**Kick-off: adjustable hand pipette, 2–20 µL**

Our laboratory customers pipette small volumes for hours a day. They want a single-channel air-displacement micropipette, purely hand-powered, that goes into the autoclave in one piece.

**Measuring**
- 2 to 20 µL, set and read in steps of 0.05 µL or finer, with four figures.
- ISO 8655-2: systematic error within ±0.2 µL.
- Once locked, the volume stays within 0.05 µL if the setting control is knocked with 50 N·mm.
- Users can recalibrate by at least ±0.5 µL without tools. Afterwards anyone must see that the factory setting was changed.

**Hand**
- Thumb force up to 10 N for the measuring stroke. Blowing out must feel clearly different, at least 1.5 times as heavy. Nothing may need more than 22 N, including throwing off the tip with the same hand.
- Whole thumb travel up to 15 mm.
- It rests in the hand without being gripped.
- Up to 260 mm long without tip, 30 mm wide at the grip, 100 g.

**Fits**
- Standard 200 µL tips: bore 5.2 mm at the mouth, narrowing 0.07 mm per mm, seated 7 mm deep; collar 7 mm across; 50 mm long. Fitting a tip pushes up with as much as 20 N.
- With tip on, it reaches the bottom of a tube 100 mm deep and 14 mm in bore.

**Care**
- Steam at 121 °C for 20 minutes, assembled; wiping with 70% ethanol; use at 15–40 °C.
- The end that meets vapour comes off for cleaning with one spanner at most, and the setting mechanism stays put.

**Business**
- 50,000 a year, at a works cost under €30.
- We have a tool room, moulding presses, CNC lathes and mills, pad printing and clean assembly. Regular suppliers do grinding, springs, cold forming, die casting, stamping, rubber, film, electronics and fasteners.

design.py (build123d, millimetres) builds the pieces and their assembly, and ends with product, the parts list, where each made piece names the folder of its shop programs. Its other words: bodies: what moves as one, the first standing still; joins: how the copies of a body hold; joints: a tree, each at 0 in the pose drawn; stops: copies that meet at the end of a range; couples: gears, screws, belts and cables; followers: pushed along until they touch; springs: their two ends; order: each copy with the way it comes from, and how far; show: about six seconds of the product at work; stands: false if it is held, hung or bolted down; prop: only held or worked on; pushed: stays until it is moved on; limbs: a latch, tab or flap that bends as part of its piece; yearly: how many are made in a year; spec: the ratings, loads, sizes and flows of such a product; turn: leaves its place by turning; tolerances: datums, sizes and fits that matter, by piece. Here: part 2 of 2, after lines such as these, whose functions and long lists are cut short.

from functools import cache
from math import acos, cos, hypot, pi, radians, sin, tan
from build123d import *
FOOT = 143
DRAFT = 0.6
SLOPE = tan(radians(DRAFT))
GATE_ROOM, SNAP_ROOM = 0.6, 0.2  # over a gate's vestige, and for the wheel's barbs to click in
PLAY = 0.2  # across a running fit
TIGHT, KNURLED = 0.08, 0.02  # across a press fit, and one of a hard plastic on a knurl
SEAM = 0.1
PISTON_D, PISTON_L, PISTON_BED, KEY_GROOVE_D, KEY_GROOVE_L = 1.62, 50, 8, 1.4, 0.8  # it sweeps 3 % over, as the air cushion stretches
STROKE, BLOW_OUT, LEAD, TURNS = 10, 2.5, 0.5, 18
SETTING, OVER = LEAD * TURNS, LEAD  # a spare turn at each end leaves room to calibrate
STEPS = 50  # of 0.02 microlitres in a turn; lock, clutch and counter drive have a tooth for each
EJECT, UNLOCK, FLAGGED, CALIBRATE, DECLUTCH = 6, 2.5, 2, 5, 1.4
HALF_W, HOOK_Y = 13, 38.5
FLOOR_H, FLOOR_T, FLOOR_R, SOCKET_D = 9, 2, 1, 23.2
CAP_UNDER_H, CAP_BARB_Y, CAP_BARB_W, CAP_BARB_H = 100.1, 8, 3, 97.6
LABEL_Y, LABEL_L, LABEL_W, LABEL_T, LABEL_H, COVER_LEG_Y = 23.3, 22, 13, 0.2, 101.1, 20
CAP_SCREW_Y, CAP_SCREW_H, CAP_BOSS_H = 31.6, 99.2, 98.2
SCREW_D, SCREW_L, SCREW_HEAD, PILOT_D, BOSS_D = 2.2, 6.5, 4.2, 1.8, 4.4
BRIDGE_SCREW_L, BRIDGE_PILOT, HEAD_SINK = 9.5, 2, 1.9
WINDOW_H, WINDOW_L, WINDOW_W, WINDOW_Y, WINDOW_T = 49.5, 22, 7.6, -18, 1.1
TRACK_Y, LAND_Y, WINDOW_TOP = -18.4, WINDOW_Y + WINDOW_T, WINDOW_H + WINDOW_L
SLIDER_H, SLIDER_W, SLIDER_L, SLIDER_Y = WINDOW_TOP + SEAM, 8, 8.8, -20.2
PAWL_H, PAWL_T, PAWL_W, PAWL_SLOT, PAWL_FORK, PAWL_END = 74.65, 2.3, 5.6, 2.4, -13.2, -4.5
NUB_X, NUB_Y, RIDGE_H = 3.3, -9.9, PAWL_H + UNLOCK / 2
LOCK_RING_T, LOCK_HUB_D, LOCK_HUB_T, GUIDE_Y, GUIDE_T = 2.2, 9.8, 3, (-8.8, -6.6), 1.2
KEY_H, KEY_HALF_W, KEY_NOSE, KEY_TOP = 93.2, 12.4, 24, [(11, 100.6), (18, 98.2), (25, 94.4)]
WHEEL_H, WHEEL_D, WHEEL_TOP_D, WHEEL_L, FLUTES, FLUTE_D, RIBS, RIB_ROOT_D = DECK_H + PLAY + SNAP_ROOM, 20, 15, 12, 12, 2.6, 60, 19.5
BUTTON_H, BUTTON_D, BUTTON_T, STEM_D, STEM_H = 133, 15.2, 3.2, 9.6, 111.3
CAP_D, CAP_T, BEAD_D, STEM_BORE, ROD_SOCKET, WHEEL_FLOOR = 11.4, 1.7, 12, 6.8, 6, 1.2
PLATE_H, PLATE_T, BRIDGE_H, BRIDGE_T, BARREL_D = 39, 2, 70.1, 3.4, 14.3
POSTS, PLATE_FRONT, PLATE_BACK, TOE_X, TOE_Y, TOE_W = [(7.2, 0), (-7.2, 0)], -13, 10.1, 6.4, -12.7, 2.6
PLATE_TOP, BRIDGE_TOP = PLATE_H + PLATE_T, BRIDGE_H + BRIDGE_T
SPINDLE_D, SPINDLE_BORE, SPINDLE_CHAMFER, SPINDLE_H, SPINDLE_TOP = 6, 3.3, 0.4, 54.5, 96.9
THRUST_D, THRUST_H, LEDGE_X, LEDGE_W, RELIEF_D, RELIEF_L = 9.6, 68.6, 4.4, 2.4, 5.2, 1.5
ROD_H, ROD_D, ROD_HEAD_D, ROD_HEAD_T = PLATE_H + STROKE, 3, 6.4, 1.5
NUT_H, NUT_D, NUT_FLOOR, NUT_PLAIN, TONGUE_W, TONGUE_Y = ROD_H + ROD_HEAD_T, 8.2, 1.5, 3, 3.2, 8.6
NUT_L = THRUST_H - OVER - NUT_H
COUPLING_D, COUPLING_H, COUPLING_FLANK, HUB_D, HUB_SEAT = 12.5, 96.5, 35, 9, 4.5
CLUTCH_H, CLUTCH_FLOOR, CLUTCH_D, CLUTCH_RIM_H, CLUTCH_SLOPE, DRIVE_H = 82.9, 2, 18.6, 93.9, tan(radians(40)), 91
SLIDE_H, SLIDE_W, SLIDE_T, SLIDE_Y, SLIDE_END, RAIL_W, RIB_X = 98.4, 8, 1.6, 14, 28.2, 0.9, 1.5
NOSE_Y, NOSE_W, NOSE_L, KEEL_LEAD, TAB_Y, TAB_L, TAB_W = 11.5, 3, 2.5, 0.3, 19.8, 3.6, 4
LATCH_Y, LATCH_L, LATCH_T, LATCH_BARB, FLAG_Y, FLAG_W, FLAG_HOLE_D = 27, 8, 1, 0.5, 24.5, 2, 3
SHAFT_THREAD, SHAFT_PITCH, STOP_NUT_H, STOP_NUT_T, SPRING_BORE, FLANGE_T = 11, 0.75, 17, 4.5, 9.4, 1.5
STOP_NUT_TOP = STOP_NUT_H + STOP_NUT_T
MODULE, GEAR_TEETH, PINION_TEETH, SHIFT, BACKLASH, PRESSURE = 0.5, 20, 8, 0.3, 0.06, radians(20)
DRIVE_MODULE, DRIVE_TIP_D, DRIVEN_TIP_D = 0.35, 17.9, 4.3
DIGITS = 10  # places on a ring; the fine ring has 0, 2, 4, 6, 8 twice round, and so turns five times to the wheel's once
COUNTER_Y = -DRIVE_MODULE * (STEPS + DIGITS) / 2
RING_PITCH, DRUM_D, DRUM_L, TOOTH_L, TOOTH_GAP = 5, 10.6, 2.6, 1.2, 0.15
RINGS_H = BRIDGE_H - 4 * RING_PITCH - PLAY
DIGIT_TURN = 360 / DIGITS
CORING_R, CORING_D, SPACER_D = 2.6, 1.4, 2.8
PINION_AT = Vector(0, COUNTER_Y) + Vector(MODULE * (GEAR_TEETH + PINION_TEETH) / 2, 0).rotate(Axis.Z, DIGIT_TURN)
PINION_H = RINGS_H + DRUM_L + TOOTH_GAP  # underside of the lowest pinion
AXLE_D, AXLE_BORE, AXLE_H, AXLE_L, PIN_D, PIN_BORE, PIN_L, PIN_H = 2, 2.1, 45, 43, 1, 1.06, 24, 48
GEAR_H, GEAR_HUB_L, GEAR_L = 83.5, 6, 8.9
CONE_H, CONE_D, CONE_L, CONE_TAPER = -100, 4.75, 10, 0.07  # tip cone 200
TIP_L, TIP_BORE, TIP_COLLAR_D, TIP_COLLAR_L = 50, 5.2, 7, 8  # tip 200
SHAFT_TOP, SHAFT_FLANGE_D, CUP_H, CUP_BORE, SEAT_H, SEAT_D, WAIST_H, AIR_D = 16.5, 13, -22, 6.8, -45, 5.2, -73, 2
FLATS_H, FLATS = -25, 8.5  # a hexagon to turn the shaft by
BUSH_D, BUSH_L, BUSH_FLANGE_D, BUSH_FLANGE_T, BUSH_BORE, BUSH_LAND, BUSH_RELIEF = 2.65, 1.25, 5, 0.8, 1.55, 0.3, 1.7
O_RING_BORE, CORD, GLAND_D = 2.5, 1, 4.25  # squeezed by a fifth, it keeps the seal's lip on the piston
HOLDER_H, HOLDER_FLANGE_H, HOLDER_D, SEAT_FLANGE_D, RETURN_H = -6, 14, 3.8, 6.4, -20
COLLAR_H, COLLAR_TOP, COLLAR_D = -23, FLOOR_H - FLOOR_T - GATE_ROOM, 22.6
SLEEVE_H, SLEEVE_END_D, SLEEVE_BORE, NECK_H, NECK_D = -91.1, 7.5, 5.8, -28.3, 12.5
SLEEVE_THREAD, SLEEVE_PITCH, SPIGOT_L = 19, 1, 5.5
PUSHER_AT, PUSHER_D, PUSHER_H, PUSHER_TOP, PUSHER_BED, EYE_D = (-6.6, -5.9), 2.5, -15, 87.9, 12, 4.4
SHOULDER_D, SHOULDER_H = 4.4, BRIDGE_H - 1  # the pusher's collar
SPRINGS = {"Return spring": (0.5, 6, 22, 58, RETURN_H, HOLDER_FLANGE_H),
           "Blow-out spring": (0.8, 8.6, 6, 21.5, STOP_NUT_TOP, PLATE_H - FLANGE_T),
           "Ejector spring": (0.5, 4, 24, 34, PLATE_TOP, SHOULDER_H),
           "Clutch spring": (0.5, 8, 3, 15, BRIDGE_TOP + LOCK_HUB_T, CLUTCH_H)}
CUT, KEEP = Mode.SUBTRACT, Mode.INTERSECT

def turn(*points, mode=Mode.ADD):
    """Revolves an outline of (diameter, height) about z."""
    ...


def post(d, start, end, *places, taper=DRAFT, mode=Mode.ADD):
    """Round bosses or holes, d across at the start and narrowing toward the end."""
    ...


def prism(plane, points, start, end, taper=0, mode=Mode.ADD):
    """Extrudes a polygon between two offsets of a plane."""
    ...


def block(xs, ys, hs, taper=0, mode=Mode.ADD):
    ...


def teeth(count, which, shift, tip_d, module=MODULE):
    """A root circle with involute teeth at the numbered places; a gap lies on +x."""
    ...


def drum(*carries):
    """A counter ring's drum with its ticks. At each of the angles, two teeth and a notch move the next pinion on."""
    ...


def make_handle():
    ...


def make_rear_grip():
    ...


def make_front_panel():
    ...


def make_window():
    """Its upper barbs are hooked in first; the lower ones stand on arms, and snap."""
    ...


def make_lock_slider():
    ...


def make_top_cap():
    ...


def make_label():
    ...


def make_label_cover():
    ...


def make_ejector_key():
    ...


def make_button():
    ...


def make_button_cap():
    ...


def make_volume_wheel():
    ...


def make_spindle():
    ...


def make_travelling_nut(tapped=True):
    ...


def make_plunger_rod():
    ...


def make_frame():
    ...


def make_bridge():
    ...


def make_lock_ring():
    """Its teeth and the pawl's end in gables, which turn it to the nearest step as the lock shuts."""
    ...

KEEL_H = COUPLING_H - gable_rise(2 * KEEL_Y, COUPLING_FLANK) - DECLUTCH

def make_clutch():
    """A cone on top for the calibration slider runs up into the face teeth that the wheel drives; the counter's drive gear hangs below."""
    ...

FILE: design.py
def make_calibration_slider():
    """Pushed in, its keel rides up the clutch's cone and stays in a furrow, which holds the counter still.
    Pushed back, it gets no further than its latch, and its red tail shows in the cap's window."""
    top, half, shoulder = SLIDE_H + SLIDE_T, SLIDE_W / 2, KEEL_H + NOSE_W / 2 / tan(radians(COUPLING_FLANK))
    with BuildPart() as slider:
        prism(Plane.XZ, [(0, KEEL_H), (NOSE_W / 2, shoulder), (NOSE_W / 2, CAP_UNDER_H), (-NOSE_W / 2, CAP_UNDER_H), (-NOSE_W / 2, shoulder)], -NOSE_Y - NOSE_L, -NOSE_Y)
        prism(Plane.YZ, [(NOSE_Y, KEEL_H), (NOSE_Y + 0.3, KEEL_H), (NOSE_Y, KEEL_H + 0.3 * CLUTCH_SLOPE)], -1, 1, mode=CUT)
        block((-half, half), (SLIDE_Y, SLIDE_END), (SLIDE_H, top))
        block((half - 2 * LATCH_T, half), (LATCH_Y - LATCH_L, SLIDE_END), (SLIDE_H, top), mode=CUT)
        prism(Plane.XY, [(half - LATCH_T, LATCH_Y - LATCH_L), (half, LATCH_Y - LATCH_L), (half, LATCH_Y - 1), (half + LATCH_BARB, LATCH_Y - 0.2), (half + LATCH_BARB, LATCH_Y),
                         (half - LATCH_T, LATCH_Y)], SLIDE_H, top)
        block((-FLAG_W / 2, FLAG_W / 2), (FLAG_Y - FLAGGED / 2 - PLAY, FLAG_Y + FLAGGED / 2), (SLIDE_H, top), mode=CUT)  # dark in the window, as the maker set it
        block((-TAB_W / 2, TAB_W / 2), (TAB_Y - TAB_L / 2, TAB_Y + TAB_L / 2), (top, LABEL_H - SEAM))
        block((-TAB_W / 2, TAB_W / 2), (TAB_Y - 0.6, TAB_Y + 0.6), (top, LABEL_H), mode=CUT)  # for a fingernail
    return slider.part


def make_blow_out_sleeve():
    length = PLATE_H - STOP_NUT_TOP - BLOW_OUT
    with BuildPart() as sleeve:
        post(SPRING_BORE - 0.3, length - FLANGE_T, length, taper=0)
        split(bisect_by=Plane.YZ.offset(SPRING_BORE / 2 - GATE_ROOM), keep=Keep.BOTTOM)  # a flat keeps the gate off the frame's bore
        post(6.6, length - FLANGE_T, 0)
        post(HOLDER_D + 0.5, 0, length, mode=CUT)
    return sleeve.part


def make_stop_nut():
    with BuildPart() as nut:
        post(SHAFT_THREAD, 0, STOP_NUT_T, taper=0)
        post(HOLDER_D + 0.6, STOP_NUT_T, 0, mode=CUT)
        post(1.4, 0, 2.5, (3.5, 0), (-3.5, 0), taper=0, mode=CUT)  # for a pin spanner
    return nut.part


# ---------------------------------------------------------------- counter

def make_digit_ring():
    with BuildPart() as ring:
        extrude(teeth(GEAR_TEETH, range(GEAR_TEETH), -SHIFT, DRUM_D), TOOTH_L)
        drum(0)
        post(AXLE_BORE, 0, RING_PITCH, taper=0, mode=CUT)
        post(CORING_D, RING_PITCH, 0, *[place.position for place in PolarLocations(CORING_R, 6).local_locations], mode=CUT)
    return ring.part


def make_fine_ring():
    """The hundredths: it carries twice a turn."""
    with BuildPart() as ring:
        drum(0, 180)
        turn((AXLE_D + 2.4, TOOTH_L), (DRUM_D - 4, TOOTH_L), (DRUM_D - 4, DRUM_L), (AXLE_D + 2.4, DRUM_L), mode=CUT)
        post(AXLE_D + 2.2, 0, TOOTH_L, taper=0)
        post(AXLE_D - KNURLED, 0, RING_PITCH, taper=0, mode=CUT)
    return ring.part


def make_carry_pinion():
    """Its hub makes it one ring's pitch long, so that the pinions stand on each other between frame and bridge."""
    tip_d, top = MODULE * (PINION_TEETH + 2 + 2 * SHIFT) - PLAY, 3 * TOOTH_L - 2 * TOOTH_GAP
    with BuildPart() as pinion:
        extrude(teeth(PINION_TEETH, range(0, PINION_TEETH, 2), SHIFT, tip_d), TOOTH_L)
        extrude(Pos(0, 0, TOOTH_L) * teeth(PINION_TEETH, range(PINION_TEETH), SHIFT, tip_d), top - TOOTH_L)
        post(SPACER_D, top, RING_PITCH, taper=0)
        block((PIN_D / 4, SPACER_D), (-SPACER_D, SPACER_D), (RING_PITCH - GATE_ROOM, RING_PITCH), mode=CUT)  # a step sinks the gate under the hub's bearing face
        post(PIN_BORE, 0, RING_PITCH, taper=0, mode=CUT)
    return pinion.part


def make_counter_gear():
    """It is pressed on as far as the floor of its bore."""
    with BuildPart() as gear:
        post(AXLE_D + 2.4, GEAR_HUB_L, 0)
        extrude(Pos(0, 0, GEAR_HUB_L) * teeth(DIGITS, range(DIGITS), SHIFT, DRIVEN_TIP_D, DRIVE_MODULE), GEAR_L - GEAR_HUB_L)
        post(AXLE_D - KNURLED, 0, AXLE_H + AXLE_L - GEAR_H, taper=0, mode=CUT)
    return gear.part


def pin_profile(d, length):
    return [(0, 0), (d - 0.4, 0), (d, 0.3), (d, length - 0.3), (d - 0.4, length), (0, length)]


def make_counter_axle():
    with BuildPart() as axle:
        turn(*pin_profile(AXLE_D, AXLE_L))
    return axle.part


# ---------------------------------------------------------------- lower part

def make_shaft():
    under = FLOOR_H - FLOOR_T
    with BuildPart() as shaft:
        turn((AIR_D + 0.5, CONE_H), (CONE_D, CONE_H), (CONE_D + CONE_TAPER * CONE_L, CONE_H + CONE_L), (8.2, SEAT_H), (9.6, CUP_H - 1.5), (10.6, under - 2),
             (SHAFT_FLANGE_D, under - 2), (SHAFT_FLANGE_D, under), (SHAFT_THREAD, under), (SHAFT_THREAD, SHAFT_TOP),
             (CUP_BORE + 0.8, SHAFT_TOP), (CUP_BORE, CUP_H), (SEAT_D + 0.4, CUP_H), (SEAT_D, SEAT_H + BUSH_L + 2), (SEAT_D, SEAT_H + BUSH_L),
             (GLAND_D + 0.3, SEAT_H + BUSH_L), (GLAND_D, SEAT_H + BUSH_L - 0.3), (GLAND_D, SEAT_H), (AIR_D + 0.5, SEAT_H), (AIR_D, WAIST_H))
        with BuildPart(mode=CUT):
            post(SHAFT_FLANGE_D, FLATS_H, WAIST_H, taper=0)
            with BuildSketch(Plane.XY.offset(FLATS_H)):
                RegularPolygon(FLATS / 2, 6, major_radius=False)
            extrude(amount=WAIST_H - FLATS_H, taper=DRAFT, mode=CUT)
    return shaft.part


def make_piston():
    neck = PISTON_L - PISTON_BED / 2
    with BuildPart() as piston:
        turn(*pin_profile(PISTON_D, PISTON_L))
        turn((KEY_GROOVE_D, neck), (PISTON_D, neck), (PISTON_D, neck + KEY_GROOVE_L), (KEY_GROOVE_D, neck + KEY_GROOVE_L), mode=CUT)  # keys the holder
    return piston.part


def make_piston_holder():
    flange = HOLDER_FLANGE_H - HOLDER_H
    with BuildPart() as holder:
        post(SEAT_FLANGE_D, flange, flange + FLANGE_T, taper=0)
        post(HOLDER_D + 0.4, flange, 0)
        post(HOLDER_D, flange + FLANGE_T, ROD_H - HOLDER_H)
        add(Pos(0, 0, PISTON_BED - PISTON_L) * make_piston(), mode=CUT)
    return holder.part


def make_piston_seal():
    top, mouth = BUSH_L + BUSH_FLANGE_T, BUSH_RELIEF + 2 * BUSH_FLANGE_T * tan(radians(30))
    with BuildPart() as seal:
        turn((BUSH_BORE, 0), (BUSH_D, 0), (BUSH_D, BUSH_L), (BUSH_FLANGE_D, BUSH_L), (BUSH_FLANGE_D, top), (mouth, top),
             (BUSH_RELIEF, BUSH_L), (BUSH_RELIEF, BUSH_LAND), (BUSH_BORE, BUSH_LAND))
    return seal.part


SEAL_TOP = SEAT_H + BUSH_L + BUSH_FLANGE_T


def make_seal_sleeve():
    length = RETURN_H - SEAL_TOP
    with BuildPart() as sleeve:
        post(SEAT_FLANGE_D, length - FLANGE_T, length, taper=0)
        split(bisect_by=Plane.YZ.offset(CUP_BORE / 2 - GATE_ROOM), keep=Keep.BOTTOM)  # a flat keeps the gate off the shaft's bore
        post(SEAT_D + 0.1, length - FLANGE_T, 0)
        post(PISTON_D + 0.8, length, 0, mode=CUT)
    return sleeve.part


def pusher_profile():
    plain, low, high = pin_profile(PUSHER_D, PUSHER_TOP - PUSHER_H), SHOULDER_H - PUSHER_H, BRIDGE_H - PUSHER_H
    return plain[:3] + [(PUSHER_D, low), (SHOULDER_D, low), (SHOULDER_D, high), (PUSHER_D, high)] + plain[3:]


def make_pusher():
    with BuildPart() as pusher:
        turn(*pusher_profile())
    return pusher.part


def make_collar():
    """The pusher's boss stands on a web above the thread. The shaft's flange passes both, so the shaft unscrews for service."""
    length, web = COLLAR_TOP - COLLAR_H, SPIGOT_L + 1
    floor = PUSHER_H - COLLAR_H
    with BuildPart() as collar:
        post(COLLAR_D, length, 0)
        post(SLEEVE_THREAD, 0, web, taper=0, mode=CUT)
        post(SLEEVE_THREAD, length, floor, mode=CUT)
        post(EYE_D - 0.2, floor + PUSHER_BED, floor, PUSHER_AT, taper=-DRAFT)
        post(SHAFT_FLANGE_D + 0.6, length, web, mode=CUT)
        post(PUSHER_D - TIGHT, floor, floor + PUSHER_BED, PUSHER_AT, taper=0, mode=CUT)
        post(PUSHER_D + 0.6, length, floor + PUSHER_BED, PUSHER_AT, mode=CUT)
    return collar.part


def make_ejector_sleeve():
    rim, neck, rim_d = COLLAR_H - SLEEVE_H, NECK_H - SLEEVE_H, COLLAR_D - 2 * SLOPE * (COLLAR_TOP - COLLAR_H)
    with BuildPart() as sleeve:
        with BuildSketch(Plane.XZ) as wall:
            Polygon(*[(d / 2, h) for d, h in [(SLEEVE_BORE, 0), (SLEEVE_END_D, 0), (NECK_D, neck), (rim_d, rim - 1.8), (rim_d, rim), (SLEEVE_THREAD, rim), (SLEEVE_THREAD, rim + SPIGOT_L),
                                              (SLEEVE_THREAD - 3, rim + SPIGOT_L), (SLEEVE_THREAD - 3.2, rim - 1), (NECK_D - 2.4, neck + 1.5)]], align=None)
            fillet([v for v in wall.vertices() if abs(v.Y - neck) < 0.01 or abs(v.Y - rim + 1.8) < 0.01], 1.8)
        revolve(axis=Axis.Z)
    return sleeve.part


def make_spring(name):
    wire, outer, _, _, low, high = SPRINGS[name]
    with BuildPart() as spring:
        turn((outer - 2 * wire, 0), (outer, 0), (outer, high - low), (outer - 2 * wire, high - low))
    return spring.part


# ---------------------------------------------------------------- bought

def make_tip():
    step = TIP_L - TIP_COLLAR_L
    with BuildPart() as tip:
        turn((0.4, 0), (0.9, 0), (3.6, 19), (5.5, step), (TIP_COLLAR_D - 0.6, step), (TIP_COLLAR_D, TIP_L), (TIP_BORE, TIP_L),
             (TIP_BORE - CONE_TAPER * CONE_L, TIP_L - CONE_L), (2.9, 19))
    return tip.part


def make_o_ring():
    # Drawn as sold, neither stretched nor squeezed
    with BuildPart() as ring:
        Torus((O_RING_BORE + CORD) / 2, CORD / 2)
    return ring.part


def make_screw(length):
    with BuildPart() as screw:
        turn((0, -length), (0.4, -length), (SCREW_D, 1.8 - length), (SCREW_D, 0), (SCREW_HEAD, 0), (SCREW_HEAD, 1.1), (2.8, 1.8), (0, 1.8))
        with Locations((0, 0, 1.8)):
            Box(2.2, 0.5, 2, mode=CUT)
            Box(0.5, 2.2, 2, mode=CUT)
    return screw.part


def make_pinion_pin():
    with BuildPart() as pin:
        post(PIN_D, 0, PIN_L, taper=0)
        chamfer(pin.edges().filter_by(GeomType.CIRCLE), 0.1)
    return pin.part


def at(h, place=(0, 0), turned=0):
    x, y, *_ = place
    return Location((x, y, FOOT + h), (0, 0, turned))


def on_axis(h, place=(0, 0)):
    return list(at(h, place).position)


COUNTER_AT, NOTCH = (0, COUNTER_Y), 1.5 * DIGIT_TURN

if __name__ == "__main__":
    digit_ring, carry_pinion, bridge_screw = make_digit_ring(), make_carry_pinion(), make_screw(BRIDGE_SCREW_L)
    assembly = Compound(children=[
        at(0) * make_handle(),  # Handle-1
        at(0) * make_rear_grip(),  # Rear grip-1
        at(0) * make_front_panel(),  # Front panel-1
        at(0) * make_window(),  # Window-1
        at(0) * make_lock_slider(),  # Lock slider-1
        at(0) * make_top_cap(),  # Top cap-1
        at(LABEL_H, (0, LABEL_Y)) * make_label(),  # Label-1
        at(0) * make_label_cover(),  # Label cover-1
        at(0) * make_ejector_key(),  # Ejector key-1
        at(STEM_H) * make_button(),  # Button-1
        at(BUTTON_H - CAP_T) * make_button_cap(),  # Button cap-1
        at(WHEEL_H) * make_volume_wheel(),  # Volume wheel-1
        at(SPINDLE_H) * make_spindle(),  # Spindle-1
        at(NUT_H) * make_travelling_nut(),  # Travelling nut-1
        at(ROD_H) * make_plunger_rod(),  # Plunger rod-1
        at(0) * make_frame(),  # Frame-1
        at(0) * make_bridge(),  # Bridge-1
        at(BRIDGE_TOP) * make_lock_ring(),  # Lock ring-1
        at(CLUTCH_H) * make_clutch(),  # Clutch-1
        at(0) * make_calibration_slider(),  # Calibration slider-1
        at(STOP_NUT_TOP + BLOW_OUT) * make_blow_out_sleeve(),  # Blow-out sleeve-1
        at(STOP_NUT_H) * make_stop_nut(),  # Stop nut-1
        at(RINGS_H, COUNTER_AT, NOTCH) * make_fine_ring(),  # Fine ring-1
        *[at(RINGS_H + k * RING_PITCH, COUNTER_AT, NOTCH) * digit_ring for k in (1, 2, 3)],  # Digit ring
        *[at(PINION_H + k * RING_PITCH, PINION_AT, DIGIT_TURN + 180 / PINION_TEETH) * carry_pinion for k in (0, 1, 2)],  # Carry pinion
        at(GEAR_H, COUNTER_AT, 180 / DIGITS) * make_counter_gear(),  # Counter gear-1
        at(AXLE_H, COUNTER_AT) * make_counter_axle(),  # Counter axle-1
        at(PIN_H, PINION_AT) * make_pinion_pin(),  # Pinion pin-1
        at(0) * make_shaft(),  # Shaft-1
        at(HOLDER_H + PISTON_BED - PISTON_L) * make_piston(),  # Piston-1
        at(HOLDER_H) * make_piston_holder(),  # Piston holder-1
        at(SEAT_H) * make_piston_seal(),  # Piston seal-1
        at(SEAT_H + BUSH_L / 2) * make_o_ring(),  # O-ring-1
        at(SEAL_TOP) * make_seal_sleeve(),  # Seal sleeve-1
        at(PUSHER_H, PUSHER_AT) * make_pusher(),  # Pusher-1
        at(COLLAR_H) * make_collar(),  # Collar-1
        at(SLEEVE_H) * make_ejector_sleeve(),  # Ejector sleeve-1
        at(RETURN_H) * make_spring("Return spring"),  # Return spring-1
        at(STOP_NUT_TOP) * make_spring("Blow-out spring"),  # Blow-out spring-1
        at(PLATE_TOP, PUSHER_AT) * make_spring("Ejector spring"),  # Ejector spring-1
        at(BRIDGE_TOP + LOCK_HUB_T) * make_spring("Clutch spring"),  # Clutch spring-1
        *[at(BRIDGE_TOP - HEAD_SINK, place) * bridge_screw for place in POSTS],  # Bridge screw
        at(CAP_SCREW_H, (0, CAP_SCREW_Y)) * make_screw(SCREW_L),  # Cap screw-1
        at(-FOOT) * make_tip(),  # Tip-1
    ])


def made(name, material, finish, **more):
    return {name: {"folder": name.lower().replace(" ", "_").replace("-", "_"), "material": material, "finish": finish, **more}}


def thread(male, d, pitch, start, end):
    return [{"male": male, "d": d, "pitch": pitch, "from": [0, 0, start], "to": [0, 0, end]}]


def joint(name, kind, place, axis, ends=None, on="frame", **more):
    return {"name": name, "type": kind, "on": on, "moves": name, "at": place, "axis": axis, **({"range": ends} if ends else {}), **more}


def spring(name, lower, upper, place=(0, 0)):
    return {"copy": name + "-1", "from": [lower, on_axis(SPRINGS[name][4], place)], "to": [upper, on_axis(SPRINGS[name][5], place)]}


def put(copy, way=None, travel=60):
    return {"put": [copy], "from": way or UP, "travel": travel}


def act(name, moves, grip, place, by, curve):
    return {"act": name, "joint": moves, "from": curve[0][0], "to": curve[-1][0], "grip": grip, "at": place, "hold": "Handle-1", "by": by, "curve": curve, "source": "worked"}


UP, DOWN, FRONT, BACK = [0, 0, 1], [0, 0, -1], [0, -1, 0], [0, 1, 0]
WHITE, DARK, YELLOW, BLACK, NATURAL = "#eef0f1 plastic", "#363b41 plastic", "#f7d417 plastic", "#17181a plastic", "#8a7355 plastic"
STEEL = "stainless steel"
FULL, TIP_GAP, TIP_OFF = STROKE + BLOW_OUT, FOOT + SLEEVE_H - TIP_L, 10
PLUNGING = ["Return spring-1", ["Piston-1", "Piston seal-1"]]
PLACES, CARRIES = ("hundredths", "tenths", "units", "tens"), ("first carry", "second carry", "third carry")
RINGS, LEAVES = ("Fine ring-1", "Digit ring-1", "Digit ring-2", "Digit ring-3"), {"right lock leaf": 1, "left lock leaf": -1}

product = {
    "name": "Adjustable micropipette 2-20 µL",
    "yearly": 50000,
    "pieces": {
        **made("Handle", "PP-GF30", WHITE),
        **made("Rear grip", "PP", DARK),
        **made("Front panel", "PP", DARK),
        **made("Window", "PC", "clear"),
        **made("Lock slider", "PPSU", YELLOW),
        **made("Top cap", "PP", DARK),
        **made("Label", "PP", WHITE),
        **made("Label cover", "PP medical", "clear"),
        **made("Ejector key", "PP-GF30", DARK),
        **made("Button", "PP", WHITE),
        **made("Button cap", "PP", DARK),
        **made("Volume wheel", "PP", YELLOW),
        **made("Spindle", "stainless steel 303", STEEL, threads=thread(True, SPINDLE_D, LEAD, 0, THRUST_H - SPINDLE_H - RELIEF_L)),
        **made("Travelling nut", "PPS-GF40", BLACK, threads=thread(False, SPINDLE_D, LEAD, NUT_L, NUT_PLAIN)),
        **made("Plunger rod", "stainless steel 304", STEEL),
        **made("Frame", "PPS-GF40", BLACK, threads=thread(False, SHAFT_THREAD, SHAFT_PITCH, FLOOR_H, STOP_NUT_TOP)),
        **made("Bridge", "PPS-GF40", BLACK),
        **made("Lock ring", "PPSU", BLACK),
        **made("Clutch", "PPSU", BLACK),
        **made("Calibration slider", "PPSU", "#c0281e plastic"),
        **made("Blow-out sleeve", "PPS-GF40", NATURAL),
        **made("Stop nut", "PPS-GF40", NATURAL, threads=thread(True, SHAFT_THREAD, SHAFT_PITCH, 0, STOP_NUT_T)),
        **made("Fine ring", "PPSU", BLACK),
        **made("Digit ring", "PPSU", BLACK),
        **made("Carry pinion", "PEEK", BLACK),
        **made("Counter gear", "PEEK", BLACK),
        **made("Counter axle", "stainless steel 304", STEEL),
        **made("Shaft", "PVDF", WHITE, threads=thread(True, SHAFT_THREAD, SHAFT_PITCH, FLOOR_H - FLOOR_T, SHAFT_TOP)),
        **made("Piston", "stainless steel 316", STEEL),
        **made("Piston holder", "PPS-GF40", NATURAL),
        **made("Piston seal", "PTFE", WHITE),
        **made("Seal sleeve", "PPS-GF40", NATURAL),
        **made("Pusher", "stainless steel 304", STEEL),
        **made("Collar", "PP", WHITE, threads=thread(False, SLEEVE_THREAD, SLEEVE_PITCH, 0, SPIGOT_L + 1)),
        **made("Ejector sleeve", "PP", WHITE, threads=thread(True, SLEEVE_THREAD, SLEEVE_PITCH, COLLAR_H - SLEEVE_H, COLLAR_H - SLEEVE_H + SPIGOT_L)),
        **{name: piece for each in SPRINGS for name, piece in made(each, "stainless spring steel 301", STEEL).items()},
        "O-ring": {"bought": "ORING 2.5x1", "material": "rubber FKM"},
        "Pinion pin": {"bought": "ISO2338 1x24", "material": "stainless steel 304", "finish": STEEL},
        "Bridge screw": {"bought": "TAPPING 2.2x9.5", "material": "stainless steel 304", "finish": STEEL},
        "Cap screw": {"bought": "TAPPING 2.2x6.5", "material": "stainless steel 304", "finish": STEEL},
        "Tip": {"bought": "pipette tip 2-200 µL", "material": "PP medical", "finish": "#f1f0b4 plastic", "grams": 0.3, "prop": True},
    },
    "bodies": {
        "frame": ["Frame-1"],
        "lock": ["Lock slider-1"],
        "dial": ["Spindle-1", "Volume wheel-1", "Lock ring-1", "Clutch spring-1"],  # the lock ring slides on the spindle's flat
        "clutch": ["Clutch-1"],
        "calibrate": ["Calibration slider-1"],
        "upper stop": ["Travelling nut-1"],
        "plunger": ["Plunger rod-1", "Button-1", "Button cap-1"],
        "piston": ["Piston holder-1", "Piston-1"],
        "blow-out": ["Blow-out sleeve-1"],
        "hundredths": ["Counter axle-1", "Counter gear-1", "Fine ring-1"],
        "first carry": ["Carry pinion-1"],
        "tenths": ["Digit ring-1"],
        "second carry": ["Carry pinion-2"],
        "units": ["Digit ring-2"],
        "third carry": ["Carry pinion-3"],
        "tens": ["Digit ring-3"],
        "ejector": ["Pusher-1", "Ejector key-1", "Collar-1", "Ejector sleeve-1"],
        "tip": ["Tip-1"],
    },
    "joins": [
        ["Rear grip-1", "Handle-1", "snap"], ["Front panel-1", "Handle-1", "snap"], ["Window-1", "Front panel-1", "snap"], ["Label cover-1", "Top cap-1", "snap"],
        ["Top cap-1", "Handle-1", "snap"], ["Button cap-1", "Button-1", "snap"], ["Volume wheel-1", "Spindle-1", "snap"], ["Piston holder-1", "Piston-1", "overmould"],
        # Each press fit is on a knurl, whose crests stand 0.05 to 0.1 over the plain diameter drawn
        ["Button-1", "Plunger rod-1", "press"], ["Fine ring-1", "Counter axle-1", "press"], ["Counter gear-1", "Counter axle-1", "press"],
        ["Ejector key-1", "Pusher-1", "press"], ["Collar-1", "Pusher-1", "press"],
    ],
    "joints": [
        joint("lock", "slide", on_axis(PAWL_H, (0, LAND_Y)), UP, [0, UNLOCK], holds_by=["Lock slider-1", "Front panel-1"]),
        joint("dial", "hinge", on_axis(BRIDGE_H), UP, [-360 * OVER / LEAD, 360 * (SETTING + OVER) / LEAD], after={"lock": UNLOCK}, holds_by=["Lock ring-1", "Bridge-1"]),
        joint("upper stop", "slide", on_axis(NUT_H), UP, [-SETTING - OVER, OVER]),
        # The sprung holder keeps the rod up. The range is that at 20 microlitres, and shrinks with the setting
        joint("plunger", "slide", on_axis(ROD_H), DOWN, [0, FULL], on="upper stop", holds_by=["Piston holder-1", "Plunger rod-1"]),
        joint("piston", "slide", on_axis(HOLDER_H), DOWN, [-OVER, FULL]),
        joint("blow-out", "slide", on_axis(PLATE_H), DOWN, [0, BLOW_OUT]),
        *[joint(name, "hinge", on_axis(RINGS_H + k * RING_PITCH, COUNTER_AT), UP) for k, name in enumerate(PLACES)],
        *[joint(name, "hinge", on_axis(PINION_H + k * RING_PITCH, PINION_AT), UP) for k, name in enumerate(CARRIES)],
        joint("calibrate", "slide", on_axis(SLIDE_H, (0, TAB_Y)), FRONT, [0, CALIBRATE]),
        joint("clutch", "slide", on_axis(CLUTCH_H), DOWN, [0, DECLUTCH], on="dial"),
        joint("ejector", "slide", on_axis(BRIDGE_H, PUSHER_AT), DOWN, [0, EJECT]),
        joint("tip", "slide", on_axis(CONE_H), DOWN, [0, TIP_OFF], loose=True, holds_by=["Tip-1", "Shaft-1"]),
    ],
    "stops": [
        {"joint": "lock", "at": 0, "between": ["Lock slider-1", "Bridge-1"]},
        {"joint": "lock", "at": UNLOCK, "between": ["Lock slider-1", "Front panel-1"]},
        {"joint": "upper stop", "at": OVER, "between": ["Travelling nut-1", "Spindle-1"]},
        {"joint": "upper stop", "at": -SETTING - OVER, "between": ["Travelling nut-1", "Frame-1"]},
        {"joint": "plunger", "at": 0, "between": ["Plunger rod-1", "Travelling nut-1"]},
        {"joint": "blow-out", "at": BLOW_OUT, "between": ["Blow-out sleeve-1", "Stop nut-1"]},
        {"joint": "ejector", "at": 0, "between": ["Pusher-1", "Bridge-1"]},
        {"joint": "ejector", "at": EJECT, "between": ["Ejector key-1", "Bridge-1"]},
        {"joint": "calibrate", "at": 0, "between": ["Calibration slider-1", "Top cap-1"]},
        {"joint": "calibrate", "at": CALIBRATE, "between": ["Calibration slider-1", "Top cap-1"]},
    ],
    "couples": [
        {"follows": "upper stop", "drive": "dial", "ratio": -LEAD / 360, "between": ["Travelling nut-1", "Spindle-1"]},
        {"follows": "hundredths", "drive": "dial", "ratio": -STEPS / DIGITS, "between": ["Counter gear-1", "Clutch-1"]},
        *[{"follows": PLACES[k], "drive": name, "ratio": -PINION_TEETH / GEAR_TEETH, "between": [RINGS[k], f"Carry pinion-{k}"]} for k, name in enumerate(CARRIES, 1)],
    ],
    "followers": [
        {"joint": "piston", "between": ["Piston holder-1", "Plunger rod-1"], "toward": -1},
        {"joint": "blow-out", "between": ["Blow-out sleeve-1", "Plunger rod-1"], "toward": -1},
        {"joint": "clutch", "between": ["Clutch-1", "Calibration slider-1"], "toward": -1},
        *[{"joint": name, "between": [name, "Lock slider-1"], "toward": -1} for name in LEAVES],
        {"joint": "flag latch", "between": ["flag latch", "Top cap-1"], "toward": -1},
        *[{"joint": name, "between": [f"Carry pinion-{k + 1}", RINGS[k]], "pushed": True} for k, name in enumerate(CARRIES)],
    ],
    "limbs": [
        *[{"name": name, "of": "Front panel-1", "at": on_axis(RIDGE_H, (side * NUB_X, LAND_Y + 0.8)), "axis": [0, 0, -side], "range": [0, 4.5],
           "box": [[side * NUB_X - 0.8, LAND_Y + 0.8, RIDGE_H - 2], [side * NUB_X + 0.8, NUB_Y + 1.5, RIDGE_H + 2]]} for name, side in LEAVES.items()],
        {"name": "flag latch", "of": "Calibration slider-1", "at": on_axis(SLIDE_H, ((SLIDE_W - LATCH_T) / 2, LATCH_Y - LATCH_L)), "axis": UP, "range": [0, 3.5],
         "box": [[SLIDE_W / 2 - 1.5 * LATCH_T, LATCH_Y - LATCH_L, SLIDE_H - 1], [SLIDE_W / 2 + 1, LATCH_Y + 1, LABEL_H]]},
    ],
    "springs": [spring("Return spring", "frame", "piston"), spring("Blow-out spring", "frame", "blow-out"),
                spring("Ejector spring", "frame", "ejector", PUSHER_AT), spring("Clutch spring", "dial", "clutch")],
    "order": [
        {"group": "works", "steps": [
            {"put": ["Frame-1"]},
            put("Plunger rod-1", DOWN, 115), put("Blow-out sleeve-1", DOWN, 35), put("Blow-out spring-1", DOWN, 35), put("Stop nut-1", DOWN, 20),
            put("Travelling nut-1", UP, 70), put("Spindle-1", UP, 70), put("Pinion pin-1"),
            {"group": "axle", "steps": [{"put": ["Counter axle-1"]}, put("Fine ring-1", DOWN, 15)]}, put("@axle"),
            *[put(f"{name}-{k}") for k in (1, 2, 3) for name in ("Carry pinion", "Digit ring")],
            put("Ejector spring-1"), put("Pusher-1", UP, 135),
            put("Bridge-1"), put("Bridge screw-1"), put("Bridge screw-2"), put("Lock ring-1"), put("Counter gear-1")]},
        {"put": ["Handle-1"]}, put("@works", UP, 110),
        put("Rear grip-1", BACK, 45),
        {"group": "panel", "steps": [{"put": ["Front panel-1"]}, {"put": ["Lock slider-1"], "path": [[0, 0, -12], [0, -20, 0]]},
                                     {"put": ["Window-1"], "path": [[0, -0.5, 0], [0, -10, -10]],
                                      "turn": {"at": on_axis(WINDOW_TOP, (0, WINDOW_Y)), "axis": [1, 0, 0], "angle": -20}}]},
        put("@panel", FRONT, 25),
        put("Ejector key-1"), put("Collar-1", DOWN, 40),
        {"group": "piston", "steps": [{"put": ["Piston-1"]}, {"put": ["Piston holder-1"], "from": UP, "travel": 10}]},
        {"group": "lower part", "steps": [
            {"put": ["Shaft-1"]},
            {"group": "seal", "steps": [{"put": ["Piston seal-1"]}, put("O-ring-1", DOWN, 5)]}, put("@seal", UP, 70),
            put("Seal sleeve-1", UP, 70), put("Return spring-1"), put("@piston", UP, 70)]},
        put("@lower part", DOWN, 80),
        put("Clutch spring-1"), put("Clutch-1"), put("Calibration slider-1"), put("Top cap-1"), put("Cap screw-1"),
        put("Volume wheel-1"), put("Button-1"), put("Button cap-1"), put("Label-1"), put("Label cover-1"),
        put("Ejector sleeve-1", DOWN, 90), put("Tip-1", DOWN, 15),
    ],
    "show": [
        {"move": {"plunger": STROKE}, "seconds": 0.7}, {"move": {"plunger": 0}, "seconds": 0.8},
        {"move": {"plunger": FULL}, "seconds": 0.9}, {"move": {"plunger": 0}, "seconds": 0.5},
        {"move": {"ejector": TIP_GAP}, "seconds": 0.2}, {"move": {"ejector": EJECT, "tip": EJECT - TIP_GAP}, "seconds": 0.3}, {"move": {"ejector": 0, "tip": TIP_OFF}, "seconds": 0.4},
        {"move": {"lock": UNLOCK}, "seconds": 0.3},
        *[{"move": move, "seconds": 0.12} for k in range(DIGITS) for move in ({"dial": k * DIGIT_TURN + 360 / STEPS, "first carry": 90 * (k + 1)}, {"dial": (k + 1) * DIGIT_TURN})],
        {"move": {"lock": 0}, "seconds": 0.3},
    ],
    "stands": False,
    "tolerances": {"Piston seal": {"features": [{"at": [BUSH_BORE / 2, 0, BUSH_LAND / 2], "size": "H11"}]}},  # the lip is tight on the piston all through this band
    "spec": {
        "size": [2 * HALF_W, KEY_NOSE + HOOK_Y, BUTTON_H - CONE_H], "grams": 80,
        "mates": [["Shaft-1", "tip cone 200"]],
        # Liquid meets only the tip, its vapour the rest
        "wetted": ["Tip-1", "Shaft-1", "Piston-1", "Piston seal-1", "O-ring-1"], "meets": ["water", "ethanol", "autoclave"], "range_c": [15, 121],
        "work": [{"drive": "plunger", "by": "finger", "out": "piston", "travel": FULL}, {"drive": "dial", "by": "finger", "out": "upper stop", "travel": SETTING + 2 * OVER}],
        "loads": [{"joint": "plunger", "newtons": 20}, {"joint": "ejector", "newtons": 20}, {"on": "Shaft-1", "newtons": 20, "way": UP, "at": on_axis(CONE_H)}],
        "acts": [
            act("unlock volume", "lock", "Lock slider-1", on_axis(SLIDER_H, (0, SLIDER_Y)), [["Lock slider-1", "Front panel-1"]], [[0, 0.8], [0.5, 3.8], [0.6, 1.1], [2, 1.1], [2.1, -0.5], [UNLOCK, 0]]),
            act("volume dial", "dial", "Volume wheel-1", on_axis(WHEEL_H + 5, (0, -9.4)), ["Clutch spring-1", "Return spring-1", ["Lock ring-1", "Bridge-1"], ["Spindle-1", "Travelling nut-1"], "grease"],
                [[0, 16], [10, 13], [360 * TURNS, 15]]),
            act("lock volume", "lock", "Lock slider-1", on_axis(SLIDER_H + SLIDER_L, (0, SLIDER_Y)), [["Lock slider-1", "Front panel-1"]], [[UNLOCK, 0.8], [2, 3.8], [1.9, 1.1], [0.5, 1.1], [0.4, -0.5], [0, 0]]),
            act("tip on", "tip", "Tip-1", on_axis(CONE_H + 3, (0, -3.3)), [["Tip-1", "Shaft-1"]], [[TIP_OFF, 0], [0.6, 0], [0, 15]]),
            act("plunger first stop", "plunger", "Button-1", on_axis(BUTTON_H), PLUNGING, [[0, 5.5], [STROKE - 0.1, 7.2]]),
            act("draw up", "plunger", "Button-1", on_axis(BUTTON_H), PLUNGING, [[STROKE - 0.1, -4.6], [0, -2.9]]),
            act("dispense", "plunger", "Button-1", on_axis(BUTTON_H), PLUNGING, [[0, 5.5], [STROKE - 0.1, 7.2]]),
            act("plunger blow-out", "plunger", "Button-1", on_axis(BUTTON_H), PLUNGING + ["Blow-out spring-1"], [[STROKE - 0.1, 7.2], [STROKE, 7.2], [STROKE + 0.1, 15.4], [FULL, 19.3]]),
            act("tip eject", "ejector", "Ejector key-1", on_axis(KEY_TOP[1][1], (0, -KEY_TOP[1][0])), ["Ejector spring-1", ["Tip-1", "Shaft-1"]],
                [[0, 3.6], [TIP_GAP, 4.8], [TIP_GAP + 0.1, 14], [TIP_GAP + 0.7, 5.2], [EJECT, 7.3]]),
        ],
    },
}
